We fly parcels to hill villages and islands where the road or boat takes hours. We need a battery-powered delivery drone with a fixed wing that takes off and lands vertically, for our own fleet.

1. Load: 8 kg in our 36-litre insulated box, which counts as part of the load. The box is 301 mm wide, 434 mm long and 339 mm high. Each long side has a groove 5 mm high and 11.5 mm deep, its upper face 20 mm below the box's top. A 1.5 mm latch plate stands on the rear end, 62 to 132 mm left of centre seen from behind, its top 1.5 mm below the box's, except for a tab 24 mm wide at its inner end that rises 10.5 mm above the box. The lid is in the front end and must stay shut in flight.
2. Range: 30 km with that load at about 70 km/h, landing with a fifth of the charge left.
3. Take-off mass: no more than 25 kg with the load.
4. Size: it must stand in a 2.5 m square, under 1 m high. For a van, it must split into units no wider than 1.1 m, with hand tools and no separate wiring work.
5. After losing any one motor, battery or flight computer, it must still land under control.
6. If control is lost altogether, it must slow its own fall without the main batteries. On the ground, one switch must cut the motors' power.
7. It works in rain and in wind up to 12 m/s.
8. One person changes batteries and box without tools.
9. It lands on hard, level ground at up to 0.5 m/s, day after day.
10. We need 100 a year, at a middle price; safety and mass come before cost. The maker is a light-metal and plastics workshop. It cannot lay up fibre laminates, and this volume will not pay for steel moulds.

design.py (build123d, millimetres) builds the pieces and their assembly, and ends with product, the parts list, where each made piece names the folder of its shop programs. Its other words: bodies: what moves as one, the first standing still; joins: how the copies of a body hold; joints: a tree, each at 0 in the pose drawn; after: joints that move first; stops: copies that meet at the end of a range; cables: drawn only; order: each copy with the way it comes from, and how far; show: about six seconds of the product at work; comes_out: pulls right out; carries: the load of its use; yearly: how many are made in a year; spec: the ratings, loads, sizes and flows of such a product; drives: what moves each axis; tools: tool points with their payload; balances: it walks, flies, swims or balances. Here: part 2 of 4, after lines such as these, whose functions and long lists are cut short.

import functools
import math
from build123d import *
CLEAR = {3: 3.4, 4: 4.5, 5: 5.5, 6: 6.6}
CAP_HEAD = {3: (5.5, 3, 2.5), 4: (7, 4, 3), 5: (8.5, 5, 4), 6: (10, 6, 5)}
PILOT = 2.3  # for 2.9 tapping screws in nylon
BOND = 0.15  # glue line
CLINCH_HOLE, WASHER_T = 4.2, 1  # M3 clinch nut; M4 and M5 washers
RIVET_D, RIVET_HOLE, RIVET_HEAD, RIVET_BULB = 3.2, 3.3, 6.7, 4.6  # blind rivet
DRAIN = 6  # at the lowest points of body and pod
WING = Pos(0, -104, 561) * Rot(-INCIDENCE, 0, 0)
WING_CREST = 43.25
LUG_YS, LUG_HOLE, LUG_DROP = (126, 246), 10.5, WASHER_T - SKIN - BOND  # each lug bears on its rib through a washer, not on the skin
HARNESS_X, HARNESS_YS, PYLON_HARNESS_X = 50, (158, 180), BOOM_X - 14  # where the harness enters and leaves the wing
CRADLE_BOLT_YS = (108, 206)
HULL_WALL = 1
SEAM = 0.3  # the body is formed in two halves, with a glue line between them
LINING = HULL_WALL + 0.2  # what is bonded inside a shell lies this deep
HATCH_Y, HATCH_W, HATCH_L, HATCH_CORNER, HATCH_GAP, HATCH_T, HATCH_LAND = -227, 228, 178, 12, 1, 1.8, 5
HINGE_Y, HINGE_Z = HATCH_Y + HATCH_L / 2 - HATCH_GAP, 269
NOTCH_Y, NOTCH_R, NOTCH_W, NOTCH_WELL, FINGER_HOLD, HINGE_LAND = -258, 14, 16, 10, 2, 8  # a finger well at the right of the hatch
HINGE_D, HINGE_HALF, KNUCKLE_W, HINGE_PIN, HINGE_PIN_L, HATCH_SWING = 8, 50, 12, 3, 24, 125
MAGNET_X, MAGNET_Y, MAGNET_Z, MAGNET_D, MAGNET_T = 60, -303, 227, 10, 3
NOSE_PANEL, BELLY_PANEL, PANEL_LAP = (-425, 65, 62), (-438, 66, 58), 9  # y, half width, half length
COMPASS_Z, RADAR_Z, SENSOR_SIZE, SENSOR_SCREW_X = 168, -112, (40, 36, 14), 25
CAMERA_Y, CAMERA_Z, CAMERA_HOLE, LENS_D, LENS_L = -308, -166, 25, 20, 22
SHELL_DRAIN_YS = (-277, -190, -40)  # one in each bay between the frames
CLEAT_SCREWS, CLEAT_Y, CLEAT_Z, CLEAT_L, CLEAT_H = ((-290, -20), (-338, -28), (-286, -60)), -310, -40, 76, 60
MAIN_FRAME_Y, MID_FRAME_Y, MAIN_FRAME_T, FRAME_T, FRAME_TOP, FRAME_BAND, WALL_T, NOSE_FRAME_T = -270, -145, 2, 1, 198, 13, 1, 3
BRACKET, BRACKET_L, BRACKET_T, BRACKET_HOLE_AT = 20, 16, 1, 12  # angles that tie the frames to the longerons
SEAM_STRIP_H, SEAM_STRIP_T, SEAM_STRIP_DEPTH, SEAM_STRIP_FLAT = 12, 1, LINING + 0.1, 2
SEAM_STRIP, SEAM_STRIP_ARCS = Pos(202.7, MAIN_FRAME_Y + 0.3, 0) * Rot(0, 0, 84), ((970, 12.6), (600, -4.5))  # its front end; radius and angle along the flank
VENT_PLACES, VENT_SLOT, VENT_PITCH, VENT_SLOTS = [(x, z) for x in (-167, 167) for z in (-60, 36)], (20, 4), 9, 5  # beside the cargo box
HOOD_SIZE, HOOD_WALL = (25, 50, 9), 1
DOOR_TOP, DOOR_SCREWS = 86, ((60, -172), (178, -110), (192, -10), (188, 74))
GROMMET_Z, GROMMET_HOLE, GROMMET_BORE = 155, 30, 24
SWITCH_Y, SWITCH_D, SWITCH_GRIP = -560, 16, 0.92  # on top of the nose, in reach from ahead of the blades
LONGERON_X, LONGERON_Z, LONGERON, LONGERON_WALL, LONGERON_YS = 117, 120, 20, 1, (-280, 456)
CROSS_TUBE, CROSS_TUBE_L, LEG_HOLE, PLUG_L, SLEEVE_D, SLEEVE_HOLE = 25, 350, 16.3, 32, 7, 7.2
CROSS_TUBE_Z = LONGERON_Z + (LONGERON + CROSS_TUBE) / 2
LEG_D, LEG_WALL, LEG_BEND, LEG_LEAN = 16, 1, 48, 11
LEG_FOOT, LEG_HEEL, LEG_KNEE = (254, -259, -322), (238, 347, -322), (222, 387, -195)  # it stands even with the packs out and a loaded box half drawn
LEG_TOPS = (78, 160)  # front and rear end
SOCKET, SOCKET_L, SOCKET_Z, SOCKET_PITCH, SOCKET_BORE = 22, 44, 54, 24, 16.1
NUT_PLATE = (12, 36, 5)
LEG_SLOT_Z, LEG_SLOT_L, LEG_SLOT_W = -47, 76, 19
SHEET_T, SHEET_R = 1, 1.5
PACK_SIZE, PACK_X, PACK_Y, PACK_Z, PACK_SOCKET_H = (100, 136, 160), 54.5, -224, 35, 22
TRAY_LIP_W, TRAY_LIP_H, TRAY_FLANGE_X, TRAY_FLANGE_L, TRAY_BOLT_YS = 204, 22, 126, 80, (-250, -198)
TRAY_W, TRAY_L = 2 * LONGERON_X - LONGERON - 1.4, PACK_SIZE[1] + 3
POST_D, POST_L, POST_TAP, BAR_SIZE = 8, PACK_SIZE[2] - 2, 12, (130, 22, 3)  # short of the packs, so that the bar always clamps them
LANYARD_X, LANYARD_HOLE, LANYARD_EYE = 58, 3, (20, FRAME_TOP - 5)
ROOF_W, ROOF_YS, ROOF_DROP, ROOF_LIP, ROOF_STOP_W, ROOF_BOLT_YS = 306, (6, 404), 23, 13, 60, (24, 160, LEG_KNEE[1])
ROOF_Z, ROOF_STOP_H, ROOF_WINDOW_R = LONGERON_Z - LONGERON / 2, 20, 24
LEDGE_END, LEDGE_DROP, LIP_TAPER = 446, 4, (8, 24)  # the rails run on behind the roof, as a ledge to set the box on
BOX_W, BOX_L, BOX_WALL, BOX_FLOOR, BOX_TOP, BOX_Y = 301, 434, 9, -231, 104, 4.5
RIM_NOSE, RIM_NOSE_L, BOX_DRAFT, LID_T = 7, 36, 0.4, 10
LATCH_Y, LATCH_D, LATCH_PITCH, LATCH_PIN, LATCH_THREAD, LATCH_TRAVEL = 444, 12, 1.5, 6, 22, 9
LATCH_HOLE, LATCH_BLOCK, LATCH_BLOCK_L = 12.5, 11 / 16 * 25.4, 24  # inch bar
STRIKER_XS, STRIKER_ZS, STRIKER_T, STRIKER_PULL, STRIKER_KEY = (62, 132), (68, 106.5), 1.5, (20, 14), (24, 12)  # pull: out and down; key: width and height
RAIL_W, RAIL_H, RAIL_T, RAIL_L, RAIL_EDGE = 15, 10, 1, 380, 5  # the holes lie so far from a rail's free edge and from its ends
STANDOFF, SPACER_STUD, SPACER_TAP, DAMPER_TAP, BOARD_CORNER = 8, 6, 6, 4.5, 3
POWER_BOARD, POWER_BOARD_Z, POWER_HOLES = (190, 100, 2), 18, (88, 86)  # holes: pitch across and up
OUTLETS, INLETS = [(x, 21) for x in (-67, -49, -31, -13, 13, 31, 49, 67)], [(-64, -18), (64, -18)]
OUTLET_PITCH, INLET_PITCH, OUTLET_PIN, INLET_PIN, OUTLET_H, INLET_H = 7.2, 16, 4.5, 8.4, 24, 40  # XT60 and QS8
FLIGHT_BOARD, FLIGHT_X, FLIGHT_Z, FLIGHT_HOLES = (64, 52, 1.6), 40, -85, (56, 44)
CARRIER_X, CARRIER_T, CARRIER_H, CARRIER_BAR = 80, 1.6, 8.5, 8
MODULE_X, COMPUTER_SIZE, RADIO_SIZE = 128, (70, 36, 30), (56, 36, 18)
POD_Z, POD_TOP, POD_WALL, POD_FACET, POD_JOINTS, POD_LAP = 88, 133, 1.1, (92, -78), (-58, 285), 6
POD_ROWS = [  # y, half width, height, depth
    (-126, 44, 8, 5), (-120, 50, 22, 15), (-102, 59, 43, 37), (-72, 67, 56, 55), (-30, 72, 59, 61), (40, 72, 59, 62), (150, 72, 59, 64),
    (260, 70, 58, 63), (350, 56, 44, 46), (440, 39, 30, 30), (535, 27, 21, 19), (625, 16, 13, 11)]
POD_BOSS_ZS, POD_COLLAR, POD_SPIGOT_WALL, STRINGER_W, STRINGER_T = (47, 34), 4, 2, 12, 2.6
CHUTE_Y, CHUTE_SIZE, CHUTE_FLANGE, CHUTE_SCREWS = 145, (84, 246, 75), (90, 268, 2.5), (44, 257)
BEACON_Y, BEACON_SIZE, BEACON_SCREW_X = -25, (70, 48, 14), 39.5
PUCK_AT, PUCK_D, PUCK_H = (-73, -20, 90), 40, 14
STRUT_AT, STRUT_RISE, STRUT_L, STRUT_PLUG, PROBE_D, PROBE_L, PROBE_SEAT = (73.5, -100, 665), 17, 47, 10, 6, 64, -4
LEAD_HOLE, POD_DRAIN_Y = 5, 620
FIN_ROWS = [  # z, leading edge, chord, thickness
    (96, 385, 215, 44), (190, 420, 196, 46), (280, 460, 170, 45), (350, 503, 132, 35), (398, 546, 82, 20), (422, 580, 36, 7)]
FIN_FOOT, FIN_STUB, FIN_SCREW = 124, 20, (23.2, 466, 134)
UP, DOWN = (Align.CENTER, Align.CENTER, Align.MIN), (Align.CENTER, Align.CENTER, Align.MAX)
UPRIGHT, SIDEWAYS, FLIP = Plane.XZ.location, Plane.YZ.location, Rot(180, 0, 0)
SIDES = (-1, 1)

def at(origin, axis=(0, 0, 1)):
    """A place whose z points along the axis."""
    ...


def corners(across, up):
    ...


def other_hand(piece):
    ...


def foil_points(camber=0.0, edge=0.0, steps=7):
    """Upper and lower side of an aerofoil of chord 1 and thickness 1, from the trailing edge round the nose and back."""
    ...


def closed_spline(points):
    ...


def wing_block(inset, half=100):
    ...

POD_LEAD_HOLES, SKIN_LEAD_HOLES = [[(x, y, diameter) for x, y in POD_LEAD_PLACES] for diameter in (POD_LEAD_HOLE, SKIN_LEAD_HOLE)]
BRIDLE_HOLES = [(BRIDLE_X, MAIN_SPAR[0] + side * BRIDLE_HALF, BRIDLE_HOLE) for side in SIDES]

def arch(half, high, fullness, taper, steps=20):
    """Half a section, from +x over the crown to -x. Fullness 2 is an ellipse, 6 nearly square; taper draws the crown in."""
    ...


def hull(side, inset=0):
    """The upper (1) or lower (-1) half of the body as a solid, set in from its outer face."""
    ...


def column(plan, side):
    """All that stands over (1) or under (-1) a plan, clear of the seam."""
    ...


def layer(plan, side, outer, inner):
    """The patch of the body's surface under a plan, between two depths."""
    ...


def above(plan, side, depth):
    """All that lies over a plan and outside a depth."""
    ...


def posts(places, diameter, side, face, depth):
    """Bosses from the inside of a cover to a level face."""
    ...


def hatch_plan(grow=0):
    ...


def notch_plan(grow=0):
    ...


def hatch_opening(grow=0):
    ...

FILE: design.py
def seal_plan(inset):
    """Runs ahead of the knuckles, and leaves the hatch's side edges free for the fingers."""
    with BuildSketch() as plan:
        with Locations((0, HATCH_Y - HINGE_LAND / 2)):
            RectangleRounded(HATCH_W - 2 * (FINGER_HOLD + inset), HATCH_L - HINGE_LAND - 2 * inset, HATCH_CORNER - inset)
    return plan.sketch


def oval_plan(panel, grow=0, hole=None):
    y, across, along = panel
    with BuildSketch() as plan:
        with Locations((0, y)):
            Ellipse(across + grow, along + grow)
            if hole is not None:
                Ellipse(across + hole, along + hole, mode=Mode.SUBTRACT)
    return plan.sketch


@functools.cache
def cleat_places():
    """Where the three screws of the right cleat sit, square to the lower shell."""
    outside, places = hull(-1).faces().sort_by(SortBy.AREA)[-1], []
    for y, z in CLEAT_SCREWS:
        point, normal = outside.find_intersection_points(Axis((0, y, z), (1, 0, 0)))[-1]
        point, normal = (point, normal) if point.X > 0 else (Vector(-point.X, y, z), Vector(-normal.X, normal.Y, normal.Z))
        places.append((point, normal))
    return places


def cleat_screws(side):
    return [at((side * p.X, p.Y, p.Z), (side * n.X, n.Y, n.Z)) for p, n in cleat_places()]


def belly_drains():
    """Where the drains come out of the lower shell."""
    outside = hull(-1).faces().sort_by(SortBy.AREA)[-1]
    return [outside.find_intersection_points(Axis((0, y, 0), (0, 0, -1)))[0][0] for y in SHELL_DRAIN_YS]


def switch_seat():
    """Where the stop switch sits on top of the nose, square to the upper shell."""
    outside = hull(1).faces().sort_by(SortBy.AREA)[-1]
    return at(*outside.find_intersection_points(Axis((0, SWITCH_Y, 0), (0, 0, 1)))[0])


def make_upper_shell():
    with BuildPart() as shell:
        add(hull(1))
        add(hull(1, HULL_WALL), mode=Mode.SUBTRACT)
        add([column(hatch_opening(), 1), column(oval_plan(NOSE_PANEL), 1)], mode=Mode.SUBTRACT)
        split(bisect_by=Plane.XY.offset(SEAM / 2), keep=Keep.TOP)
        with Locations(switch_seat()):
            Cylinder(SWITCH_D / 2 + 0.1, 10, mode=Mode.SUBTRACT)
    return shell.part


def make_lower_shell():
    with BuildPart() as shell:
        add(hull(-1))
        add(hull(-1, HULL_WALL), mode=Mode.SUBTRACT)
        add(column(oval_plan(BELLY_PANEL), -1), mode=Mode.SUBTRACT)
        split(bisect_by=Plane.XY.offset(-SEAM / 2), keep=Keep.BOTTOM)
        with Locations((0, CAMERA_Y, CAMERA_Z)):
            Cylinder(CAMERA_HOLE / 2, 2 * LENS_L, mode=Mode.SUBTRACT)
        with BuildSketch(Plane.YZ):  # the skids come out here
            with Locations((LEG_FOOT[1], LEG_SLOT_Z)):
                SlotOverall(LEG_SLOT_L, LEG_SLOT_W, rotation=90)
        extrude(amount=LEG_FOOT[0], both=True, mode=Mode.SUBTRACT)
        with Locations(*cleat_screws(1), *cleat_screws(-1)):
            Cylinder(CLEAR[3] / 2, 10, mode=Mode.SUBTRACT)
        with Locations(*belly_drains()):
            Cylinder(DRAIN / 2, 10, mode=Mode.SUBTRACT)
    return shell.part


MAGNET_PLACES = [(side * MAGNET_X, MAGNET_Y) for side in SIDES]
KNUCKLE_X = HINGE_HALF + 0.4 + KNUCKLE_W / 2
GASKET_DEPTH = HATCH_T + 1.6


def make_hatch():
    with BuildPart() as hatch:
        add(layer(hatch_plan(-HATCH_GAP), 1, 0, HATCH_T))
        with Locations((0, HINGE_Y, HINGE_Z)):
            with GridLocations(2 * KNUCKLE_X, 0, 2, 1):
                Box(KNUCKLE_W + 0.8, 14, 40, mode=Mode.SUBTRACT)
            Cylinder(HINGE_D / 2, 2 * HINGE_HALF, rotation=(0, 90, 0))
            with Locations((0, -2.2, -4.1)):
                Box(2 * HINGE_HALF, 3, 8.2)
            Cylinder(HINGE_PIN / 2 + 0.15, 2 * HINGE_HALF, rotation=(0, 90, 0), mode=Mode.SUBTRACT)
        add(posts(MAGNET_PLACES, MAGNET_D + 3, 1, MAGNET_Z, 0.8))
        with Locations(*[(x, y, MAGNET_Z) for x, y in MAGNET_PLACES]):
            Cylinder(MAGNET_D / 2 + 0.1, MAGNET_T + 0.1, align=UP, mode=Mode.SUBTRACT)
    return hatch.part


def make_hatch_frame():
    """The land that the hatch shuts on, with the hinge's knuckles."""
    band = hatch_opening(11) - seal_plan(HATCH_LAND)
    with BuildPart() as frame:
        add(layer(band, 1, LINING, GASKET_DEPTH + 1.8))
        add(above(hatch_opening(0.3), 1, GASKET_DEPTH), mode=Mode.SUBTRACT)
        add(layer(notch_plan(1.2), 1, GASKET_DEPTH + 0.9, NOTCH_WELL + 1.4))
        add(above(notch_plan(-0.3), 1, NOTCH_WELL), mode=Mode.SUBTRACT)
        with Locations((0, HINGE_Y, HINGE_Z)), GridLocations(2 * KNUCKLE_X, 0, 2, 1):
            Cylinder(HINGE_D / 2, KNUCKLE_W, rotation=(0, 90, 0))
            with Locations((0, -2.5, -6.5)):
                Box(KNUCKLE_W, 4, 13)
            Cylinder(HINGE_PIN / 2, KNUCKLE_W, rotation=(0, 90, 0), mode=Mode.SUBTRACT)
        with Locations(*[(x, y, MAGNET_Z - 0.2) for x, y in MAGNET_PLACES]):
            with Locations((0, -5, 0)):
                Box(MAGNET_D + 6, MAGNET_D + 15, MAGNET_T + 2, align=DOWN)
            with Locations((0, -15.5, -2)):
                Box(MAGNET_D + 6, 4, 3.6, align=UP)
            Cylinder(MAGNET_D / 2 + 3.2, 20, align=UP, mode=Mode.SUBTRACT)
            Cylinder(MAGNET_D / 2 + 0.1, MAGNET_T, align=DOWN, mode=Mode.SUBTRACT)
    return frame.part


def make_hatch_gasket():
    """A closed ring of foam tape, as it lies on the land, squeezed by a third."""
    return layer(seal_plan(1.5) - seal_plan(4.5), 1, HATCH_T + 0.02, GASKET_DEPTH - 0.02)


def make_hinge_pin():
    """Its grooved half bites into the frame's knuckle; the hatch turns on the plain half."""
    with BuildPart() as pin:
        add(disc(HINGE_PIN, HINGE_PIN_L))
        with Locations((0, 0, HINGE_PIN_L - KNUCKLE_W / 2)), PolarLocations(HINGE_PIN / 2 - 0.2, 3):
            Box(0.64, 0.5, KNUCKLE_W - 2)
    return pin.part


def flush_panel(panel, side, face):
    """Fills an oval opening from inside, and carries a sensor on two bosses."""
    places = [(k * SENSOR_SCREW_X, panel[0]) for k in SIDES]
    with BuildPart() as cover:
        add(layer(oval_plan(panel, PANEL_LAP), side, 0, LINING + 1.1))
        add(above(oval_plan(panel, PANEL_LAP + 1, -0.8), side, LINING), mode=Mode.SUBTRACT)
        add(posts(places, 8, side, face, 1))
        with Locations(*[at((x, y, face), (0, 0, side)) for x, y in places]):
            Cylinder(PILOT / 2, 8.5, align=UP, mode=Mode.SUBTRACT)
    return cover.part


def make_nose_panel():
    return flush_panel(NOSE_PANEL, 1, COMPASS_Z)


def make_belly_panel():
    return flush_panel(BELLY_PANEL, -1, RADAR_Z)


def make_camera_seat():
    places = [(side * SENSOR_SCREW_X, CAMERA_Y) for side in SIDES]
    with BuildPart() as seat:
        with BuildSketch(Plane.XY.offset(CAMERA_Z + 4)):
            with Locations((0, CAMERA_Y)):
                SlotOverall(2 * SENSOR_SCREW_X + 12, LENS_D + 12)
        extrude(amount=-20)
        add(hull(-1, LINING), mode=Mode.INTERSECT)
        with Locations((0, CAMERA_Y, CAMERA_Z + 4)):
            Cylinder(LENS_D / 2 + 2, 20, align=DOWN)
            Cylinder(LENS_D / 2 + 0.2, 30, align=DOWN, mode=Mode.SUBTRACT)
        with Locations(*[(x, y, CAMERA_Z + 4) for x, y in places]):
            Cylinder(PILOT / 2, 8, align=DOWN, mode=Mode.SUBTRACT)
    return seat.part


@functools.cache
def make_right_cleat():
    """Ties the lower shell to the main frame, beside the skid."""
    with BuildPart() as cleat:
        with BuildSketch(Plane.YZ):
            with Locations((CLEAT_Y - BOND, CLEAT_Z)):
                Rectangle(CLEAT_L, CLEAT_H)
        extrude(amount=LEG_FOOT[0])
        add(hull(-1, LINING), mode=Mode.INTERSECT)
        add(hull(-1, LINING + 2.8), mode=Mode.SUBTRACT)
        with Locations(*[place * Pos(0, 0, -LINING - 1) for place in cleat_screws(1)]):
            Cylinder(4, 8, align=DOWN)
            Cylinder(PILOT / 2, 18, mode=Mode.SUBTRACT)
    return cleat.part


def make_left_cleat():
    return other_hand(make_right_cleat())


def hull_section(y, inset):
    """The body's section at y, as seen from the front."""
    plane = Plane.XZ.offset(-y)
    halves = [plane.to_local_coords((hull(side, inset) & Face.make_rect(600, 600, plane)).face()) for side in SIDES]
    with BuildSketch() as outline:
        add(halves)
    return outline.sketch


def windows(y, spans):
    """Lightening holes (x0, x1, z0, z1) that keep a band along the shell."""
    inside = hull_section(y, LINING + FRAME_BAND)
    with BuildSketch() as holes:
        for x0, x1, z0, z1 in spans:
            with Locations(((x0 + x1) / 2, (z0 + z1) / 2)):
                RectangleRounded(x1 - x0, z1 - z0, 6)
        add(inside, mode=Mode.INTERSECT)
    return holes.sketch


def both_sides(*spans):
    return [span for x0, x1, z0, z1 in spans for span in ((x0, x1, z0, z1), (-x1, -x0, z0, z1))]


def leg_axis(side, z, rear=False):
    """A place on the straight front or rear end of a skid, with its z up the tube."""
    x, y, foot = LEG_KNEE if rear else LEG_FOOT
    return Pos(side * (x - (z - foot) * math.tan(math.radians(LEG_LEAN))), y, z) * Rot(0, -side * LEG_LEAN, 0)


def socket_bolts(side):
    return [(leg_axis(side, SOCKET_Z) * Pos(0, 0, k * SOCKET_PITCH / 2)).position for k in SIDES]


LONGERON_PLACES = [(side * LONGERON_X, LONGERON_Z) for side in SIDES]
POWER_SCREWS = [(k * POWER_HOLES[0], side * POWER_HOLES[1] / 2) for side in SIDES for k in (-1, 0, 1)]
MODULE_SCREWS = [(side * MODULE_X, FLIGHT_Z + k * FLIGHT_HOLES[1] / 2) for side in SIDES for k in SIDES]
DAMPER_PLACES = [(x, FLIGHT_Z + z) for x, z in corners(2 * CARRIER_X, FLIGHT_HOLES[1])]
CARRIER_SCREWS = [(side * FLIGHT_X + x, y) for side in SIDES for x, y in corners(*FLIGHT_HOLES)]
STANDOFF_PLACES = [(x, POWER_BOARD_Z + z) for x, z in POWER_SCREWS]
DOOR_SCREW_PLACES = [(side * x, z) for side in SIDES for x, z in DOOR_SCREWS]
POWER_RAIL_ZS, FLIGHT_RAIL_ZS = [[middle + side * pitch / 2 for side in SIDES] for middle, pitch in ((POWER_BOARD_Z, POWER_HOLES[1]), (FLIGHT_Z, FLIGHT_HOLES[1]))]
POWER_RAIL_XS, FLIGHT_RAIL_XS = [sorted({x for x, _ in places}) for places in (STANDOFF_PLACES, DAMPER_PLACES + MODULE_SCREWS)]
RAIL_RIVET_X = RAIL_L / 2 - RAIL_EDGE
RAIL_RIVETS = [(side * RAIL_RIVET_X, z) for z in POWER_RAIL_ZS + FLIGHT_RAIL_ZS for side in SIDES]
BRACKET_HOLES = [(side * (LONGERON_X + LONGERON / 2 + BRACKET_HOLE_AT), LONGERON_Z) for side in SIDES]
BRACKET_FACES = [(MAIN_FRAME_Y, 1), (MID_FRAME_Y, 1), (-WALL_T - FRAME_T, -1)]  # where each frame's brackets lie, and the way they point
BRACKET_RIVET_YS = [y + way * BRACKET_HOLE_AT for y, way in BRACKET_FACES]


def make_main_frame():
    """Stands the longerons on the front legs."""
    with BuildPart() as frame:
        with BuildSketch():
            add(hull_section(MAIN_FRAME_Y - MAIN_FRAME_T, LINING))
            with Locations((0, FRAME_TOP)):
                Rectangle(500, 100, align=(Align.CENTER, Align.MIN), mode=Mode.SUBTRACT)
            with Locations((0, PACK_Z - SHEET_T - 0.1)):
                Rectangle(2 * LONGERON_X - LONGERON + 2 * BOND, 200, align=(Align.CENTER, Align.MIN), mode=Mode.SUBTRACT)
            with Locations(*LONGERON_PLACES):
                Rectangle(LONGERON + 2 * BOND, LONGERON + 2 * BOND, mode=Mode.SUBTRACT)
            add(windows(MAIN_FRAME_Y, [(-182, 182, -200, 14), *both_sides((121, 162, 40, 96), (119, 200, 144, 186))]), mode=Mode.SUBTRACT)
            with Locations(*[(p.X, p.Z) for side in SIDES for p in socket_bolts(side)]):
                Circle(CLEAR[4] / 2, mode=Mode.SUBTRACT)
            with Locations(*BRACKET_HOLES):
                Circle(CLEAR[3] / 2, mode=Mode.SUBTRACT)
        extrude(amount=MAIN_FRAME_T)
    return frame.part


def make_middle_frame():
    """A ring, with ears for the rails that carry the boards."""
    sill, head, inner, outer = LONGERON_Z - 22, FRAME_TOP - 10, LONGERON_X - 17, LONGERON_X + 30
    spans = [(-220, 220, -200, sill), (-inner, inner, 0, head), *both_sides((outer, 220, sill + 10, head), (inner + 10, 220, LONGERON_Z + 20, head))]
    section = hull_section(MID_FRAME_Y, LINING)
    with BuildPart() as frame:
        with BuildSketch():
            add(section)
            with Locations((0, FRAME_TOP)):
                Rectangle(500, 100, align=(Align.CENTER, Align.MIN), mode=Mode.SUBTRACT)
            add(windows(MID_FRAME_Y, spans), mode=Mode.SUBTRACT)
            with Locations(*[(x + math.copysign(7, x), z) for x, z in RAIL_RIVETS]):
                RectangleRounded(32, 14, 3)
            add(section, mode=Mode.INTERSECT)
            with Locations(*LONGERON_PLACES):
                Rectangle(LONGERON + 2 * BOND, LONGERON + 2 * BOND, mode=Mode.SUBTRACT)
            with GridLocations(2 * seam_half_width(MID_FRAME_Y), 0, 2, 1):
                Rectangle(2 * (SEAM_STRIP_DEPTH + SEAM_STRIP_T + 0.3), SEAM_STRIP_H + 0.6, mode=Mode.SUBTRACT)
            with Locations(*RAIL_RIVETS, *BRACKET_HOLES, LANYARD_EYE):
                Circle(RIVET_HOLE / 2, mode=Mode.SUBTRACT)
        extrude(amount=FRAME_T)
    return frame.part


def rail(places):
    """An angle along x, about its row of holes; its standing leg is at -y."""
    with BuildPart() as bar:
        with BuildSketch(Plane.YZ):
            with Locations((RAIL_EDGE - RAIL_W, 0)):
                Rectangle(RAIL_W, RAIL_T, align=Align.MIN)
                Rectangle(RAIL_T, RAIL_H, align=Align.MIN)
        extrude(amount=RAIL_L / 2, both=True)
        with Locations(*[(x, 0) for x in places]):
            Cylinder(CLINCH_HOLE / 2, RAIL_T, align=UP, mode=Mode.SUBTRACT)
        with GridLocations(2 * RAIL_RIVET_X, 0, 2, 1):
            Cylinder(RIVET_HOLE / 2, RAIL_T, align=UP, mode=Mode.SUBTRACT)
    return bar.part


def make_power_rail():
    return rail(POWER_RAIL_XS)


def make_flight_rail():
    return rail(FLIGHT_RAIL_XS)


def make_frame_bracket():
    """Its heel lies on z and its legs along x and y."""
    with BuildPart() as bracket:
        with BuildSketch():
            Rectangle(BRACKET, BRACKET_T, align=Align.MIN)
            Rectangle(BRACKET_T, BRACKET, align=Align.MIN)
        extrude(amount=BRACKET_L / 2, both=True)
        with Locations(at((BRACKET_HOLE_AT, 0, 0), (0, 1, 0)), at((0, BRACKET_HOLE_AT, 0), (1, 0, 0))):
            Cylinder(RIVET_HOLE / 2, BRACKET_T, align=UP, mode=Mode.SUBTRACT)
    return bracket.part


def seam_plan(inset):
    return hull(1, inset).faces().filter_by(Plane.XY)[0]


def seam_half_width(y):
    return max(point.X for point, _ in hull(1).find_intersection_points(Axis((0, y, 0.01), (1, 0, 0))))


def make_seam_strip():
    """Laps both shells along the right flank, from the main frame to the rear frame; turned over, it is the left one."""
    with BuildPart() as strip:
        with BuildSketch():
            with BuildLine():
                last = Line((0, 0), (SEAM_STRIP_FLAT, 0))
                for radius, angle in SEAM_STRIP_ARCS:
                    arc = JernArc(last @ 1, last % 1, radius, angle)
                    last = Line(arc @ 1, arc @ 1 + (arc % 1) * SEAM_STRIP_FLAT)
            trace(line_width=SEAM_STRIP_T)
        extrude(amount=SEAM_STRIP_H / 2, both=True)
    return strip.part


def make_rear_frame():
    sill, lintel = DOOR_TOP + 7, LONGERON_X - 17
    with BuildPart() as frame:
        with BuildSketch():
            add(hull_section(-WALL_T, LINING))
            add(windows(-WALL_T, [(-220, 220, -200, DOOR_TOP - 6), (-lintel, lintel, sill, 280), *both_sides((LONGERON_X + 30, 220, sill, 190), (lintel + 10, 220, LONGERON_Z + 20, 280))]), mode=Mode.SUBTRACT)
            with Locations(*LONGERON_PLACES):
                Rectangle(LONGERON + 2 * BOND, LONGERON + 2 * BOND, mode=Mode.SUBTRACT)
            with Locations(*DOOR_SCREW_PLACES):
                Circle(CLINCH_HOLE / 2, mode=Mode.SUBTRACT)
            with Locations(*BRACKET_HOLES):
                Circle(CLEAR[3] / 2, mode=Mode.SUBTRACT)
        extrude(amount=FRAME_T)
    return frame.part


def make_rear_wall():
    with BuildPart() as wall:
        with BuildSketch():
            add(hull_section(-0.1, LINING))
            with Locations((0, DOOR_TOP + 0.5)):
                Rectangle(500, 300, align=(Align.CENTER, Align.MAX), mode=Mode.SUBTRACT)
            with Locations(*LONGERON_PLACES):
                Rectangle(LONGERON + 0.6, LONGERON + 0.6, mode=Mode.SUBTRACT)
            with Locations(*[(side * HARNESS_X, GROMMET_Z) for side in SIDES]):
                Circle(GROMMET_HOLE / 2, mode=Mode.SUBTRACT)
            with Locations(*BRACKET_HOLES):
                Circle(CLEAR[3] / 2, mode=Mode.SUBTRACT)
        extrude(amount=WALL_T)
    return wall.part


def make_rear_door():
    with BuildPart() as door:
        with BuildSketch():
            add(hull_section(-0.1, LINING + 0.5))
            with Locations((0, DOOR_TOP - 0.5)):
                Rectangle(500, 300, align=(Align.CENTER, Align.MIN), mode=Mode.SUBTRACT)
            with Locations(*DOOR_SCREW_PLACES):
                Circle(CLEAR[3] / 2, mode=Mode.SUBTRACT)
            with Locations(*VENT_PLACES), GridLocations(0, VENT_PITCH, 1, VENT_SLOTS):
                SlotOverall(*VENT_SLOT, mode=Mode.SUBTRACT)
        extrude(amount=WALL_T)
    return door.part


def make_vent_hood():
    """Keeps the rain out of a vent; it is open at the bottom (-y) and toward the door."""
    width, height, depth = HOOD_SIZE
    with BuildPart() as hood:
        Box(*HOOD_SIZE, align=UP)
        chamfer(hood.edges().group_by(Axis.Y)[-1].sort_by(Axis.Z)[-1], depth - 3)
        offset(amount=-HOOD_WALL, openings=[hood.faces().sort_by(Axis.Y)[0], hood.faces().sort_by(Axis.Z)[0]], kind=Kind.INTERSECTION)
    return hood.part


def make_nose_frame():
    """Backs the seam of the two shells ahead of the main frame."""
    outer, inner = seam_plan(SEAM_STRIP_DEPTH), seam_plan(LINING + FRAME_BAND - 3)
    with BuildPart() as frame:
        with BuildSketch():
            add(outer)
            add(inner, mode=Mode.SUBTRACT)
            with Locations((0, MAIN_FRAME_Y - MAIN_FRAME_T - BOND)):
                Rectangle(500, 400, align=(Align.CENTER, Align.MIN), mode=Mode.SUBTRACT)
        extrude(amount=NOSE_FRAME_T / 2, both=True)
    return frame.part


def square_tube(size, y0, y1):
    with BuildPart() as part:
        with BuildSketch(Plane.XZ.offset(-y1)):
            RectangleRounded(size, size, 1)
            Rectangle(size - 2 * LONGERON_WALL, size - 2 * LONGERON_WALL, mode=Mode.SUBTRACT)
        extrude(amount=y1 - y0)
    return part.part


LONGERON_HOLES = [*[Pos(0, y, 0) for y in TRAY_BOLT_YS], *[at((0, y, 0), (1, 0, 0)) for y in CRADLE_BOLT_YS], *[Pos(0, y, 0) * FLIP for y in ROOF_BOLT_YS]]
CROSS_TUBE_HOLES = [Pos(side * LONGERON_X, 0, 0) * FLIP for side in SIDES]

def make_longeron():
    with BuildPart() as longeron:
        add(square_tube(LONGERON, *LONGERON_YS))
        with Locations(*LONGERON_HOLES):
            Cylinder(CLEAR[4] / 2, LONGERON, mode=Mode.SUBTRACT)
            Cylinder(SLEEVE_HOLE / 2, LONGERON, align=UP, mode=Mode.SUBTRACT)  # a crush sleeve goes in from this side
        with Locations(*[at((0, y, 0), (1, 0, 0)) for y in BRACKET_RIVET_YS]):
            Cylinder(RIVET_HOLE / 2, LONGERON, mode=Mode.SUBTRACT)
        with Locations((0, LATCH_Y)):
            Cylinder(LATCH_HOLE / 2, LONGERON, mode=Mode.SUBTRACT)
    return longeron.part


def cross_tube_legs():
    return [Pos(0, -LEG_KNEE[1], -CROSS_TUBE_Z) * leg_axis(side, CROSS_TUBE_Z, rear=True) for side in SIDES]


def make_cross_tube():
    with BuildPart() as beam:
        add(square_tube(CROSS_TUBE, -CROSS_TUBE_L / 2, CROSS_TUBE_L / 2), rotation=(0, 0, 90))
        with Locations(*CROSS_TUBE_HOLES):
            Cylinder(CLEAR[4] / 2, CROSS_TUBE, mode=Mode.SUBTRACT)
            Cylinder(SLEEVE_HOLE / 2, CROSS_TUBE, align=UP, mode=Mode.SUBTRACT)
        with Locations(*cross_tube_legs()):
            Cylinder(LEG_HOLE / 2, 2 * CROSS_TUBE, mode=Mode.SUBTRACT)
            Cylinder(CLEAR[4] / 2, CROSS_TUBE, rotation=(90, 0, 0), mode=Mode.SUBTRACT)
    return beam.part


def make_tube_plug():
    """Fills the right end of the cross tube round the leg, so that its bolt can be drawn tight."""
    size = CROSS_TUBE - 2 * (LONGERON_WALL + 0.1)
    with BuildPart() as plug:
        with BuildSketch(Plane.YZ.offset(CROSS_TUBE_L / 2)):
            RectangleRounded(CROSS_TUBE, CROSS_TUBE, 1)
        extrude(amount=1.5)
        with BuildSketch(Plane.YZ.offset(CROSS_TUBE_L / 2)):
            RectangleRounded(size, size, 2)
        extrude(amount=-PLUG_L)
        chamfer(plug.edges().group_by(Axis.X)[0], 0.8)
        with Locations(cross_tube_legs()[1]):
            Cylinder(LEG_HOLE / 2, 2 * CROSS_TUBE, mode=Mode.SUBTRACT)
            Cylinder(CLEAR[4] / 2, CROSS_TUBE, rotation=(90, 0, 0), mode=Mode.SUBTRACT)
    return plug.part


# ======== Skids
def skid_points(side):
    bends = [Vector(side * x, y, z) for x, y, z in (LEG_FOOT, LEG_HEEL, LEG_KNEE)]
    return [leg_axis(side, LEG_TOPS[0]).position, *bends, leg_axis(side, LEG_TOPS[1], rear=True).position]


def skid_bolts(side):
    return [*socket_bolts(side), leg_axis(side, CROSS_TUBE_Z, rear=True).position]


@functools.cache
def make_right_skid():
    with BuildPart() as skid:
        with BuildLine() as path:
            FilletPolyline(*skid_points(1), radius=LEG_BEND)
        with BuildSketch(Plane(leg_axis(1, LEG_TOPS[0]))):
            Circle(LEG_D / 2)
            Circle(LEG_D / 2 - LEG_WALL, mode=Mode.SUBTRACT)
        sweep(path=path.wire())
        with Locations(*[at(point, (0, 1, 0)) for point in skid_bolts(1)]):
            Cylinder(CLEAR[4] / 2, 2 * LEG_D, mode=Mode.SUBTRACT)
    return skid.part


def make_left_skid():
    return other_hand(make_right_skid())


def make_skid_cap():
    """Ribbed insert for the rear end of a skid."""
    with BuildPart() as cap:
        Cylinder(LEG_D / 2, 3, align=UP)
        fillet(cap.edges().sort_by(Axis.Z)[-1], 2)
        Cylinder(LEG_D / 2 - LEG_WALL - 1, 11, align=DOWN)
        with Locations((0, 0, -3), (0, 0, -6), (0, 0, -9)):
            Cone(LEG_D / 2 - LEG_WALL - 0.6, LEG_D / 2 - LEG_WALL + 0.1, 1.2, align=DOWN)
    return cap.part


def make_skid_socket():
    with BuildPart() as socket:
        with BuildSketch():
            RectangleRounded(SOCKET, SOCKET, 1)
            Circle(SOCKET_BORE / 2, mode=Mode.SUBTRACT)
        extrude(amount=SOCKET_L / 2, both=True)
        chamfer(socket.edges().filter_by(GeomType.CIRCLE).filter_by(lambda e: e.radius > 5), 0.4)
        with Locations(*[at((0, 0, k * SOCKET_PITCH / 2), (0, 1, 0)) for k in SIDES]):
            Cylinder(CLEAR[4] / 2, SOCKET, mode=Mode.SUBTRACT)
    return socket.part


def make_nut_plate():
    """Bonded on the main frame, so that a skid's bolts come out from behind."""
    with BuildPart() as plate:
        Box(*NUT_PLATE, align=UP)
        with GridLocations(0, SOCKET_PITCH, 1, 2):
            Cylinder(2, NUT_PLATE[2], align=UP, mode=Mode.SUBTRACT)  # M4
    return plate.part


def channel(width, height):
    """Section of a sheet that is bent up at both edges, standing on y = 0."""
    with BuildSketch() as bent:
        with Locations((0, height)):
            RectangleRounded(width, 2 * height, SHEET_R + SHEET_T)
            RectangleRounded(width - 2 * SHEET_T, 2 * height - 2 * SHEET_T, SHEET_R, mode=Mode.SUBTRACT)
            Rectangle(width, height, align=(Align.CENTER, Align.MIN), mode=Mode.SUBTRACT)
    return bent.sketch


TRAY_H, TRAY_SIDE_L = LONGERON_Z + LONGERON / 2 - PACK_Z + 2 * SHEET_T, TRAY_L - 2 * (SHEET_R + SHEET_T) - 2
TRAY_FLOOR_WINDOW, TRAY_SIDE_WINDOW, TRAY_TAPER_ZS = (78, 110), (62, 62), (TRAY_LIP_H, TRAY_H - 10)
TRAY_BOLTS = [(side * LONGERON_X, y - PACK_Y) for side in SIDES for y in TRAY_BOLT_YS]


def make_battery_tray():
    """Hangs on the longerons by its flanges."""
    foot, head, (low, high) = TRAY_SIDE_L / 2, TRAY_FLANGE_L / 2, TRAY_TAPER_ZS
    with BuildPart() as tray:
        with BuildSketch(Plane.XZ):
            with BuildLine():
                wall, top = (TRAY_W - SHEET_T) / 2, TRAY_H - SHEET_T / 2
                FilletPolyline((-TRAY_FLANGE_X, top), (-wall, top), (-wall, SHEET_T / 2), (wall, SHEET_T / 2), (wall, top), (TRAY_FLANGE_X, top), radius=SHEET_R + SHEET_T / 2)
            trace(line_width=SHEET_T)
        extrude(amount=foot, both=True)
        with BuildSketch(Plane.YZ):
            Polygon((foot, -1), (foot, low), (head, high), (head, TRAY_H + 1), (-head, TRAY_H + 1), (-head, high), (-foot, low), (-foot, -1), align=None)
            with Locations((0, TRAY_H / 2)):
                RectangleRounded(*TRAY_SIDE_WINDOW, 10, mode=Mode.SUBTRACT)
        extrude(amount=TRAY_W, both=True, mode=Mode.INTERSECT)
        extrude(Plane.YZ * channel(TRAY_L, TRAY_LIP_H), amount=TRAY_LIP_W / 2, both=True)
        with BuildSketch():
            with GridLocations(2 * PACK_X, 0, 2, 1):
                RectangleRounded(*TRAY_FLOOR_WINDOW, 10)
            with Locations((0, 0), *TRAY_BOLTS):
                Circle(CLEAR[4] / 2)
        extrude(amount=TRAY_H, mode=Mode.SUBTRACT)
    return tray.part


def make_battery_post():
    with BuildPart() as post:
        Cylinder(POST_D / 2, POST_L, align=UP)
        chamfer(post.edges().filter_by(GeomType.CIRCLE), 0.4)
        with Locations(Pos(0, 0, POST_L), FLIP):
            Cylinder(2, POST_TAP, align=DOWN, mode=Mode.SUBTRACT)  # M4
            Cylinder(1.65, POST_TAP + 3, align=DOWN, mode=Mode.SUBTRACT)
    return post.part


def make_battery_bar():
    with BuildPart() as bar:
        with BuildSketch():
            SlotOverall(*BAR_SIZE[:2])
            Circle(CLEAR[4] / 2, mode=Mode.SUBTRACT)
            with Locations((LANYARD_X, 0)):
                Circle(LANYARD_HOLE / 2, mode=Mode.SUBTRACT)
        extrude(amount=BAR_SIZE[2])
    return bar.part


def make_battery():
    width, length, height = PACK_SIZE
    with BuildPart() as pack:
        Box(*PACK_SIZE, align=UP)
        fillet(pack.edges().filter_by(Axis.Z), 8)
        chamfer(pack.edges().filter_by(Plane.XY), 2)
        with Locations((0, length / 2 - 24, height)):
            Box(34, 30, PACK_SOCKET_H, align=UP)  # anti-spark socket with its plug
        with BuildSketch(Plane.XZ.offset(length / 4)):  # handle
            with Locations((0, height)):
                RectangleRounded(76, 40, 8)
                RectangleRounded(64, 30, 4, mode=Mode.SUBTRACT)
        extrude(amount=6, both=True)
    return pack.part


ROOF_WINDOWS = [(0, y, 2 * LONGERON_X - 26, length) for y, length in ((90, 116), (272, 200))]  # x, y, width, length
ROOF_HOLES = [(side * LONGERON_X, y, CLEAR[4]) for side in SIDES for y in ROOF_BOLT_YS]


def make_cargo_roof():
    """Its edges are folded under as the rails of the cargo box; a tab at the front stops the box."""
    front, rear = ROOF_YS
    with BuildPart() as roof:
        with BuildSketch(Plane.XZ.offset(-LEDGE_END)):
            with Locations((0, -ROOF_DROP / 2)):
                RectangleRounded(ROOF_W, ROOF_DROP, SHEET_R + SHEET_T)
                RectangleRounded(ROOF_W - 2 * SHEET_T, ROOF_DROP - 2 * SHEET_T, SHEET_R, mode=Mode.SUBTRACT)
                Rectangle(ROOF_W - 2 * ROOF_LIP, ROOF_DROP, align=(Align.CENTER, Align.MAX), mode=Mode.SUBTRACT)
        extrude(amount=LEDGE_END - front)
        with Locations((0, rear, -LEDGE_DROP)):
            Box(2 * ROOF_W, LEDGE_END, ROOF_DROP, align=(Align.CENTER, Align.MIN, Align.MIN), mode=Mode.SUBTRACT)
        with BuildSketch():
            mouth = ROOF_W / 2 - ROOF_LIP
            Polygon((-mouth, LEDGE_END - LIP_TAPER[1]), (mouth, LEDGE_END - LIP_TAPER[1]), (mouth + LIP_TAPER[0], LEDGE_END), (-mouth - LIP_TAPER[0], LEDGE_END), align=None)
        extrude(amount=-ROOF_DROP, mode=Mode.SUBTRACT)
        with BuildSketch(Plane.YZ):
            with Locations(Pos(BOX_Y - SHEET_T + 20, 0) * FLIP):
                add(channel(40, ROOF_STOP_H))
            with Locations((front + 10, 0)):
                Rectangle(40, 2 * ROOF_DROP, align=(Align.MIN, Align.CENTER), mode=Mode.SUBTRACT)
        extrude(amount=ROOF_STOP_W / 2, both=True)
        with BuildSketch():
            for x, y, width, length in ROOF_WINDOWS:
                with Locations((x, y)):
                    RectangleRounded(width, length, ROOF_WINDOW_R)
            for x, y, diameter in ROOF_HOLES:
                with Locations((x, y)):
                    Circle(diameter / 2)
        extrude(amount=-SHEET_T, mode=Mode.SUBTRACT)
    return roof.part


RAIL_Z = ROOF_Z - ROOF_DROP + SHEET_T
RIM_TOP, GROOVE_H, NECK_W = ROOF_Z - 2, 5, ROOF_W - 2 * ROOF_LIP - 2


def box_room(inset=0):
    """The mouth of the box, which narrows to a neck between the rails."""
    floor, shoulder = BOX_FLOOR + BOX_WALL + inset, RAIL_Z - GROOVE_H - BOX_WALL - inset
    with BuildSketch() as room:
        for width, top in ((BOX_W, shoulder), (NECK_W, BOX_TOP - BOX_WALL - inset)):
            with Locations((0, floor)):
                Rectangle(width - 2 * (BOX_WALL + inset), top - floor, align=(Align.CENTER, Align.MIN))
    return room.sketch


def make_cargo_box():
    """Insulated; its rim runs in the rails. It opens at the front, so that cavity and grooves lie along the mould's pull, and the lid is shut in during flight."""
    with BuildPart() as box:
        with Locations((0, 0, BOX_FLOOR)):
            Box(BOX_W, BOX_L, RIM_TOP - BOX_FLOOR, align=UP)
        fillet(box.edges().filter_by(Axis.Y).group_by(Axis.Z)[0], 12)
        chamfer(box.edges().filter_by(Axis.Z), 4)
        with Locations((0, 0, BOX_TOP)):
            Box(NECK_W - BOX_WALL, BOX_L, 20, align=UP, mode=Mode.SUBTRACT)
        with BuildSketch(Plane.YZ.offset(NECK_W / 2), Plane.YZ.offset(-BOX_W / 2)):  # grooves; the rim's nose is tapered from below and above
            nose, neck = -BOX_L / 2, RIM_NOSE_L - BOX_L / 2
            Polygon((nose, RAIL_Z - GROOVE_H), (BOX_L / 2, RAIL_Z - GROOVE_H), (BOX_L / 2, RAIL_Z), (neck, RAIL_Z), (nose, RAIL_Z + RIM_NOSE), align=None)
        extrude(amount=(BOX_W - NECK_W) / 2, mode=Mode.SUBTRACT)
        with BuildSketch(Plane.YZ):
            Polygon((nose, RIM_TOP), (nose, BOX_TOP - 1), (neck, RIM_TOP), align=None)
        extrude(amount=BOX_W, both=True, mode=Mode.SUBTRACT)
        extrude(Plane.XZ.offset(BOX_L / 2) * box_room(), amount=LID_T, dir=(0, 1, 0), mode=Mode.SUBTRACT)
        with BuildSketch(Plane.XZ.offset(BOX_L / 2 - LID_T)):
            add(box_room(0.5))
        with BuildSketch(Plane.XZ.offset(BOX_WALL - BOX_L / 2)):
            add(box_room(0.5 + BOX_L * math.tan(math.radians(BOX_DRAFT))))
        loft(mode=Mode.SUBTRACT)
    return box.part


def make_latch_striker():
    """Bonded on the back of the box (y = 0). The pin drops behind it, its foot is the pull, and its tab meets the roof if the box is the wrong way round."""
    (left, right), (foot, top), half = STRIKER_XS, STRIKER_ZS, STRIKER_T / 2
    with BuildPart() as striker:
        with BuildSketch(Plane.YZ.offset(left)):
            with BuildLine():
                FilletPolyline((half, top), (half, foot), (half + STRIKER_PULL[0], foot), (half + STRIKER_PULL[0], foot - STRIKER_PULL[1]), radius=SHEET_R + half)
            trace(line_width=STRIKER_T)
        extrude(amount=right - left, dir=(1, 0, 0))
        with Locations((left, 0, top)):
            Box(STRIKER_KEY[0], STRIKER_T, STRIKER_KEY[1], align=Align.MIN)
    return striker.part


def make_cargo_lid():
    """A tight plug, with a finger recess."""
    with BuildPart() as lid:
        extrude(Plane.XZ * box_room(-0.02), amount=LID_T, dir=(0, 1, 0))
        with BuildSketch(Plane.XZ):
            SlotOverall(70, 24)
        extrude(amount=-LID_T / 2, mode=Mode.SUBTRACT)
    return lid.part


def make_latch_block():
    """Fills the end of the right longeron and takes the plunger's thread."""
    with BuildPart() as block:
        with BuildSketch(Plane.XZ):
            RectangleRounded(LATCH_BLOCK, LATCH_BLOCK, 1)
        extrude(amount=LATCH_BLOCK_L / 2, both=True)
        Cylinder(LATCH_D / 2, LATCH_BLOCK, mode=Mode.SUBTRACT)  # M12 x 1.5
    return block.part


def make_latch_body():
    with BuildPart() as body:
        Cylinder(LATCH_D / 2, LATCH_THREAD, align=DOWN)
        chamfer(body.edges().group_by(Axis.Z)[0], 0.6)
        with BuildSketch():
            RegularPolygon(7, 6, major_radius=False)
        extrude(amount=6)
        Cylinder(LATCH_PIN / 2 + 0.03, 4 * LATCH_THREAD, mode=Mode.SUBTRACT)
    return body.part


def make_latch_pin():
    with BuildPart() as pin:
        with BuildSketch(Plane.XZ):
            with BuildLine():
                tip, r = -LATCH_THREAD - LATCH_TRAVEL, LATCH_PIN / 2
                stem = Polyline((0, 28), (0, tip), (r - 0.5, tip), (r, tip + 0.5), (r, 6.3), (7.5, 6.3))
                Spline(stem @ 1, (8, 14), (12.5, 21), (9, 26), stem @ 0, tangents=((0, 1), (-1, 0)))
            make_face()
        revolve(axis=Axis.Z)
    return pin.part


# ======== Pod and tail
@functools.cache
def pod(inset=0):
    """The pod as a solid, with its flat top and the facet on its nose, set in from its outer face."""
    sections = []
    for y, half, up, down in POD_ROWS:
        y += inset * ((y < POD_JOINTS[0]) - (y == POD_ROWS[-1][0]))
        outline = arch(half - inset, up - inset, 2.3, 0) + arch(half - inset, inset - down, 3.2, 0.06)[-2:0:-1]
        points = [Vector(x, y, POD_Z + z) for x, z in outline]
        points = points[30:] + points[:30]
        sections.append(Wire([Edge.make_spline(points, periodic=True, parameters=list(range(len(points) + 1)))]))
    ridge, crown = Vector(0, POD_ROWS[0][0], POD_FACET[0]), Vector(0, POD_FACET[1], POD_TOP)
    normal = Vector(1, 0, 0).cross(crown - ridge).normalized()
    with BuildPart() as solid:
        add(Solid.make_loft(sections))
        split(bisect_by=Plane.XY.offset(POD_TOP - inset), keep=Keep.BOTTOM)
        split(bisect_by=Plane(ridge, z_dir=normal).offset(-inset), keep=Keep.BOTTOM)
    return solid.part


def slab(y0, y1):
    return Solid.make_box(300, y1 - y0, 600, Plane((-150, y0, -50)))


def pod_end(joint, way):
    """What lies ahead of (-1) or behind (1) a joint, with a straight spigot that laps into the pod's body."""
    between = lambda a, b: slab(*sorted((joint + way * a, joint + way * b)))
    outer, inner = [(pod(inset) & Face.make_rect(600, 600, Plane.XZ.offset(-joint))).face() for inset in (POD_WALL + BOND, POD_WALL + BOND + POD_SPIGOT_WALL)]
    with BuildPart() as part:
        add(pod() & between(0.2, 500))
        add(pod(POD_WALL) & between(POD_COLLAR, 500), mode=Mode.SUBTRACT)
        extrude(Pos(0, way * 0.2, 0) * outer, amount=POD_LAP, dir=(0, -way, 0))
        extrude(Pos(0, way * (POD_COLLAR + 1), 0) * inner, amount=POD_LAP + POD_COLLAR + 1, dir=(0, -way, 0), mode=Mode.SUBTRACT)
    return part.part


def make_pod_nose():
    return pod_end(POD_JOINTS[0], -1)


STRUT = Pos(STRUT_AT) * Rot(0, 90 - STRUT_RISE, 0)
CHUTE_SCREW_PLACES = [(x, CHUTE_Y + y) for x, y in corners(*CHUTE_SCREWS)]
BEACON_SCREW_PLACES = [(side * BEACON_SCREW_X, BEACON_Y) for side in SIDES]


def make_pod_body():
    belt = slab(POD_JOINTS[0] + POD_LAP + 1, POD_JOINTS[1] - POD_LAP - 1) & Solid.make_box(300, 600, STRINGER_W, Plane((-150, -200, POD_Z - STRINGER_W / 2)))
    stringers = belt - pod(STRINGER_T)
    with BuildPart() as body:
        add(pod() & slab(*POD_JOINTS))
        add(pod(POD_WALL) - wing_block(-0.3 - POD_WALL) - stringers, mode=Mode.SUBTRACT)
        for y, top in zip(LUG_YS, POD_BOSS_ZS):  # feet on the centre rib
            with Locations((0, y, top)):
                Cylinder(9, 15, align=DOWN)
                Cylinder(CLEAR[5] / 2, 30, align=DOWN, mode=Mode.SUBTRACT)
        add(wing_block(-0.3), mode=Mode.SUBTRACT)
        for x, y, diameter in POD_LEAD_HOLES + BRIDLE_HOLES:
            with Locations((x, y, WING_CREST)):
                Cylinder(diameter / 2, 20, mode=Mode.SUBTRACT)
        with Locations(*[(x, y, POD_TOP) for x, y in CHUTE_SCREW_PLACES + BEACON_SCREW_PLACES]):
            Cylinder(3.5, 8, align=DOWN)
            Cylinder(PILOT / 2, 8, align=DOWN, mode=Mode.SUBTRACT)
        with BuildSketch(Plane.XY.offset(POD_TOP)):
            with Locations((0, CHUTE_Y)):
                RectangleRounded(CHUTE_SIZE[0] + 1, CHUTE_SIZE[1] + 1, 10)
            with Locations((0, BEACON_Y)):
                Circle(6)
        extrude(amount=-12, mode=Mode.SUBTRACT)
        with Locations(at(PUCK_AT, (-1, 0, 0))):  # pad of the puck aerial
            Cylinder(PUCK_D / 2 - 4, 6, align=DOWN)
        with Locations(at(Vector(PUCK_AT) + (1.5, 0, 0), (-1, 0, 0))):
            Cylinder(PUCK_D / 2 - 5.5, 6, align=DOWN, mode=Mode.SUBTRACT)
            Cylinder(LEAD_HOLE / 2, 6, mode=Mode.SUBTRACT)
        with Locations(WING.inverse() * STRUT):
            Cylinder(STRUT_PLUG / 2 + 3, 9, align=DOWN)
            Cylinder(STRUT_PLUG / 2 + BOND, 12, align=DOWN, mode=Mode.SUBTRACT)
    return body.part


@functools.cache
def fin(inset=0):
    sections = []
    for z, lead, chord, thick in FIN_ROWS:
        length, width, level = chord - 9 * inset, thick - 2.3 * inset, z - 2 * inset * (z == FIN_ROWS[-1][0])
        sections.append(closed_spline([Vector(h * width, lead + 1.5 * inset + s * length, level) for s, h in foil_points(edge=1.2 / width)]))
    return Solid.make_loft(sections)


def storey(z0, z1):
    return Solid.make_box(100, 400, z1 - z0, Plane((-50, 300, z0)))


FIN_SCREW_PLACES = [at((side * FIN_SCREW[0], *FIN_SCREW[1:]), (side, 0, 0)) for side in SIDES]


def make_pod_tail():
    """Tail cone, with the stub that the fin is screwed to."""
    root = (fin() & storey(POD_Z, FIN_FOOT - 0.2)) - pod(POD_WALL / 2)
    stub = fin(1 + BOND) & storey(FIN_FOOT - 3, FIN_FOOT + FIN_STUB)
    room = fin(2.3) & storey(POD_Z + 10, FIN_FOOT + 2 * FIN_STUB)
    with BuildPart() as tail:
        add(pod_end(POD_JOINTS[1], 1))
        add(root + stub)
        add(room, mode=Mode.SUBTRACT)
        with Locations(*[place * Pos(0, 0, -2.6) for place in FIN_SCREW_PLACES]):
            Cylinder(4, 8, align=DOWN)
            Cylinder(PILOT / 2, 18, mode=Mode.SUBTRACT)
        with Locations((0, POD_DRAIN_Y, POD_Z)):
            Cylinder(DRAIN / 2, 20, align=DOWN, mode=Mode.SUBTRACT)
    return tail.part


def make_fin():
    with BuildPart() as blade:
        add(fin() & storey(FIN_FOOT, 500))
        with Locations(*FIN_SCREW_PLACES):
            Cylinder(4.5, 3, align=DOWN)
            Cylinder(CLEAR[3] / 2, 6, align=DOWN, mode=Mode.SUBTRACT)
        add(fin(1), mode=Mode.SUBTRACT)
    return blade.part


def make_probe_strut():
    """Along z from the pod's side; the probe lies along y in its end."""
    with BuildPart() as strut:
        for z, thick, chord in ((0, 6, 13), (STRUT_L, 3.8, 10)):
            with BuildSketch(Plane.XY.offset(z)):
                Ellipse(thick, chord)
        loft()
        Cylinder(STRUT_PLUG / 2, 9, align=DOWN)
        with Locations(at((0, 0, STRUT_L), (0, 1, 0))):
            Cylinder(PROBE_D / 2 + 1.8, 30)
        with Locations(at((0, PROBE_SEAT, STRUT_L), (0, 1, 0))):
            Cylinder(PROBE_D / 2 + 0.1, 30, align=DOWN, mode=Mode.SUBTRACT)
            Cylinder(LEAD_HOLE / 2, 10, align=UP, mode=Mode.SUBTRACT)  # room behind the probe
        with Locations((0, 0, STRUT_L)):
            Cylinder(LEAD_HOLE / 2 - 0.2, STRUT_L + 10, align=DOWN, mode=Mode.SUBTRACT)  # the probe's lead goes through before its plug is put on
    return strut.part


def make_pitot_probe():
    with BuildPart() as probe:
        Cylinder(PROBE_D / 2, PROBE_L, align=UP)
        fillet(probe.edges().sort_by(Axis.Z)[-1], 1.8)
        with Locations((0, 0, PROBE_L)):
            Cylinder(0.8, 20, align=DOWN, mode=Mode.SUBTRACT)
    return probe.part


def make_parachute():
    """Packed canopy and ejector under a lid that bursts open."""
    with BuildPart() as unit:
        with BuildSketch():
            RectangleRounded(*CHUTE_FLANGE[:2], 12)
            with Locations(*corners(*CHUTE_SCREWS)):
                Circle(CLEAR[3] / 2, mode=Mode.SUBTRACT)
        extrude(amount=CHUTE_FLANGE[2])
        with BuildSketch():
            RectangleRounded(*CHUTE_SIZE[:2], 10)
        extrude(amount=-CHUTE_SIZE[2])
        with BuildSketch(Plane.XY.offset(CHUTE_FLANGE[2])):
            RectangleRounded(CHUTE_SIZE[0] - 6, CHUTE_SIZE[1] - 6, 8)
        extrude(amount=2, taper=30)
    return unit.part


def make_beacon():
    width, length, height = BEACON_SIZE
    with BuildPart() as beacon:
        with BuildSketch():
            RectangleRounded(width, length, 4)
        extrude(amount=height)
        with BuildSketch(Plane.XY.offset(height)):
            RectangleRounded(width - 7, length - 6, 3)
        extrude(amount=6, taper=4)
        with BuildSketch():
            RectangleRounded(2 * BEACON_SCREW_X + 8, 14, 3)
            with GridLocations(2 * BEACON_SCREW_X, 0, 2, 1):
                Circle(CLEAR[3] / 2, mode=Mode.SUBTRACT)
        extrude(amount=3)
    return beacon.part


def make_puck_aerial():
    with BuildPart() as puck:
        Cylinder(PUCK_D / 2, PUCK_H, align=UP)
        fillet(puck.edges().sort_by(Axis.Z)[-1], 4)
    return puck.part


def bare_board(size, holes):
    with BuildPart() as board:
        with BuildSketch():
            RectangleRounded(*size[:2], BOARD_CORNER)
            with Locations(*holes):
                Circle(1.6, mode=Mode.SUBTRACT)
        extrude(amount=size[2])
    return board.part


def make_power_board():
    with BuildPart() as board:
        add(bare_board(POWER_BOARD, POWER_SCREWS))
        for places, pitch, pin in ((OUTLETS, OUTLET_PITCH, OUTLET_PIN), (INLETS, INLET_PITCH, INLET_PIN)):
            with Locations(*places), GridLocations(pitch, 0, 2, 1):
                Cylinder(pin / 2, POWER_BOARD[2], align=UP, mode=Mode.SUBTRACT)
    return board.part


def make_flight_board():
    return bare_board(FLIGHT_BOARD, corners(*FLIGHT_HOLES))


def make_flight_carrier():
    """Both flight boards ride on it, as one mass on four gel mounts."""
    with BuildPart() as carrier:
        with BuildSketch():
            RectangleRounded(2 * CARRIER_X + CARRIER_BAR, FLIGHT_HOLES[1] + CARRIER_BAR, CARRIER_BAR / 2 - 0.5)
            with GridLocations(2 * FLIGHT_X, 0, 2, 1):
                RectangleRounded(FLIGHT_HOLES[0] - CARRIER_BAR, FLIGHT_HOLES[1] - CARRIER_BAR, 4, mode=Mode.SUBTRACT)
            with Locations(*corners(2 * CARRIER_X, FLIGHT_HOLES[1])):
                Circle(CLEAR[3] / 2, mode=Mode.SUBTRACT)
        extrude(amount=CARRIER_T)
        with Locations(*CARRIER_SCREWS):
            Cylinder(3, CARRIER_H, align=UP)
            Cylinder(PILOT / 2, CARRIER_H, align=UP, mode=Mode.SUBTRACT)
    return carrier.part


def keyed_plug(pitch, height):
    """A board socket with its plug in it; the bevelled end is minus."""
    with BuildPart() as plug:
        with BuildSketch() as outline:
            Rectangle(2.1 * pitch, 1.1 * pitch)
            chamfer(outline.vertices().group_by(Axis.X)[-1], 0.3 * pitch)
        extrude(amount=height)
        with Locations(*[(0, side * 0.55 * pitch, height - z) for side in SIDES for z in (3, 5, 7)]):
            Box(1.2 * pitch, 0.8, 1, mode=Mode.SUBTRACT)  # grip
    return plug.part


def make_outlet_plug():
    return keyed_plug(OUTLET_PITCH, OUTLET_H)


def make_inlet_plug():
    return keyed_plug(INLET_PITCH, INLET_H)


def module(size, screws):
    """A cased unit with a 2.5 mm ear for each screw."""
    with BuildPart() as unit:
        Box(*size, align=UP)
        fillet(unit.edges().filter_by(Axis.Z), 3)
        with BuildSketch():
            SlotCenterPoint((0, 0), screws[1], 10)
            with Locations(*screws):
                Circle(CLEAR[3] / 2, mode=Mode.SUBTRACT)
        extrude(amount=2.5)
    return unit.part


SENSOR_EARS = [(side * SENSOR_SCREW_X, 0) for side in SIDES]
MODULE_EARS = [(0, side * FLIGHT_HOLES[1] / 2) for side in SIDES]


def make_computer():
    with BuildPart() as computer:
        add(module(COMPUTER_SIZE, MODULE_EARS))
        with Locations((0, 0, COMPUTER_SIZE[2])), GridLocations(6, 0, 9, 1):
            Box(3.5, COMPUTER_SIZE[1], 8, align=DOWN, mode=Mode.SUBTRACT)  # fins
    return computer.part


def make_radio():
    return module(RADIO_SIZE, MODULE_EARS)


def make_sensor():
    return module(SENSOR_SIZE, SENSOR_EARS)


def make_camera():
    with BuildPart() as camera:
        add(module((30, 30, 16), SENSOR_EARS))
        Cylinder(LENS_D / 2, LENS_L + 4, align=DOWN)
        with Locations((0, 0, -LENS_L - 4)):
            Cone(LENS_D / 2 - 2, LENS_D / 2 - 4, 2, align=UP, mode=Mode.SUBTRACT)
    return camera.part


def make_safety_switch():
    with BuildPart() as switch:
        Cylinder(SWITCH_D / 2 + 1, 2, align=UP)
        chamfer(switch.edges().sort_by(Axis.Z)[-1], 0.8)
        Cylinder(6, 2.3, align=UP)
        Cylinder(SWITCH_D / 2, 15, align=DOWN)
        Cylinder(SWITCH_D / 2 - 1, 26, align=DOWN)
        with Locations((0, 0, -26)), GridLocations(4, 6, 3, 2):
            Box(0.5, 2.8, 7, align=DOWN)
    return switch.part


def make_grommet():
    with BuildPart() as grommet:
        with Locations((0, 0, 1), (0, 0, -WALL_T - 1)):
            Cylinder(GROMMET_HOLE / 2 + 3, 2)
        fillet(grommet.edges(), 0.8)
        Cylinder(GROMMET_HOLE / 2, WALL_T, align=DOWN)
        Cylinder(GROMMET_BORE / 2, 10, mode=Mode.SUBTRACT)
    return grommet.part


# ======== Standard parts
def screw(d, length, head, height, key, dome=0):
    with BuildPart() as part:
        Cylinder(head / 2, height, align=UP)
        if dome:
            fillet(part.edges().sort_by(Axis.Z)[-1], dome)
        else:
            chamfer(part.edges().sort_by(Axis.Z)[-1], 0.08 * d)
        Cylinder(d / 2, length, align=DOWN)
        chamfer(part.edges().sort_by(Axis.Z)[0], 0.12 * d)
        with BuildSketch(Plane.XY.offset(height)):
            RegularPolygon(key / 2, 6, major_radius=False)
        extrude(amount=-0.55 * height, mode=Mode.SUBTRACT)
    return part.part


def cap_screw(d, length):
    return screw(d, length, *CAP_HEAD[d])


def button_screw(d, length):
    return screw(d, length, 1.9 * d, 0.55 * d, 0.65 * d, dome=0.45 * d)


def tapping_screw(length):
    with BuildPart() as part:
        Cylinder(2.75, 2.4, align=UP)
        fillet(part.edges().sort_by(Axis.Z)[-1], 1.1)
        Cylinder(1.45, length - 2.3, align=DOWN)
        with Locations((0, 0, -length)):
            Cone(0.3, 1.45, 2.3, align=UP)
        with Locations((0, 0, 2.4)), PolarLocations(0, 2, angular_range=180):
            Box(2.8, 0.6, 2.6, mode=Mode.SUBTRACT)
    return part.part


def nut(d, flats, hexagon, height=0):
    with BuildPart() as part:
        with BuildSketch():
            RegularPolygon(flats / 2, 6, major_radius=False)
        extrude(amount=hexagon)
        if height:
            Cylinder(flats / 2 - 0.3, height, align=UP)  # holds the nylon ring
        Cylinder(d / 2, 2 * max(hexagon, height), mode=Mode.SUBTRACT)
    return part.part


def disc(diameter, height):
    with BuildPart() as part:
        Cylinder(diameter / 2, height, align=UP)
        chamfer(part.edges().filter_by(GeomType.CIRCLE), 0.25)
    return part.part


def washer(bore, diameter, height=WASHER_T):
    with BuildPart() as part:
        Cylinder(diameter / 2, height, align=UP)
        Cylinder(bore / 2, height, align=UP, mode=Mode.SUBTRACT)
    return part.part


def make_clinch_nut():
    with BuildPart() as part:
        Cylinder(3.15, 1.5, align=UP)
        Cylinder(CLINCH_HOLE / 2, 0.9, align=DOWN)
        Cylinder(1.5, 4, mode=Mode.SUBTRACT)
    return part.part


def spacer(sides):
    """M3 stud below, M3 thread above: a brass standoff if it has six sides, else a round gel mount."""
    with BuildPart() as part:
        with BuildSketch():
            RegularPolygon(2.75, 6, major_radius=False) if sides else Circle(3.5)
        extrude(amount=STANDOFF)
        Cylinder(1.5, SPACER_STUD, align=DOWN)
        with Locations((0, 0, STANDOFF)):
            Cylinder(1.5, SPACER_TAP if sides else DAMPER_TAP, align=DOWN, mode=Mode.SUBTRACT)
    return part.part


def sleeve(size):
    """Reaches from the far wall of a square tube to its near face."""
    with BuildPart() as part:
        with Locations((0, 0, size / 2)):
            Cylinder(SLEEVE_D / 2, size - LONGERON_WALL, align=DOWN)
        Cylinder(2.15, size, mode=Mode.SUBTRACT)
    return part.part


def make_thumb_screw():
    with BuildPart() as part:
        with Locations((0, 0, 6)):
            Cylinder(8, 3.5, align=UP)
            with PolarLocations(8, 24):
                Box(0.8, 0.8, 3.5, rotation=(0, 0, 45), align=UP, mode=Mode.SUBTRACT)
        Cylinder(4, 6, align=UP)
        Cylinder(2, 12, align=DOWN)
    return part.part


def blind_rivet(grip):
    """As set, with the rest of its mandrel in it."""
    r, end = RIVET_D / 2, -grip - RIVET_D
    with BuildPart() as part:
        with BuildSketch(Plane.XZ):
            with BuildLine():
                shank = Polyline((RIVET_HEAD / 2, 0.45), (RIVET_HEAD / 2, 0), (r, 0), (r, -grip))
                Spline(shank @ 1, (RIVET_BULB / 2, -grip - 1.3), (r + 0.1, end), tangents=((1, 0), (-0.2, -1)))
                core = Polyline((r + 0.1, end), (0, end), (0, 0.4), (1, 0.4), (1, 1.3))
                ThreePointArc(core @ 1, (2.15, 1.05), shank @ 0)
            make_face()
        revolve(axis=Axis.Z)
    return part.part


# ======== Where every copy stands
def up(z):
    return Pos(0, 0, z)


def spread(frames, points, z=0):
    return [frame * Pos(x, y, z) for frame in frames for x, y in points]
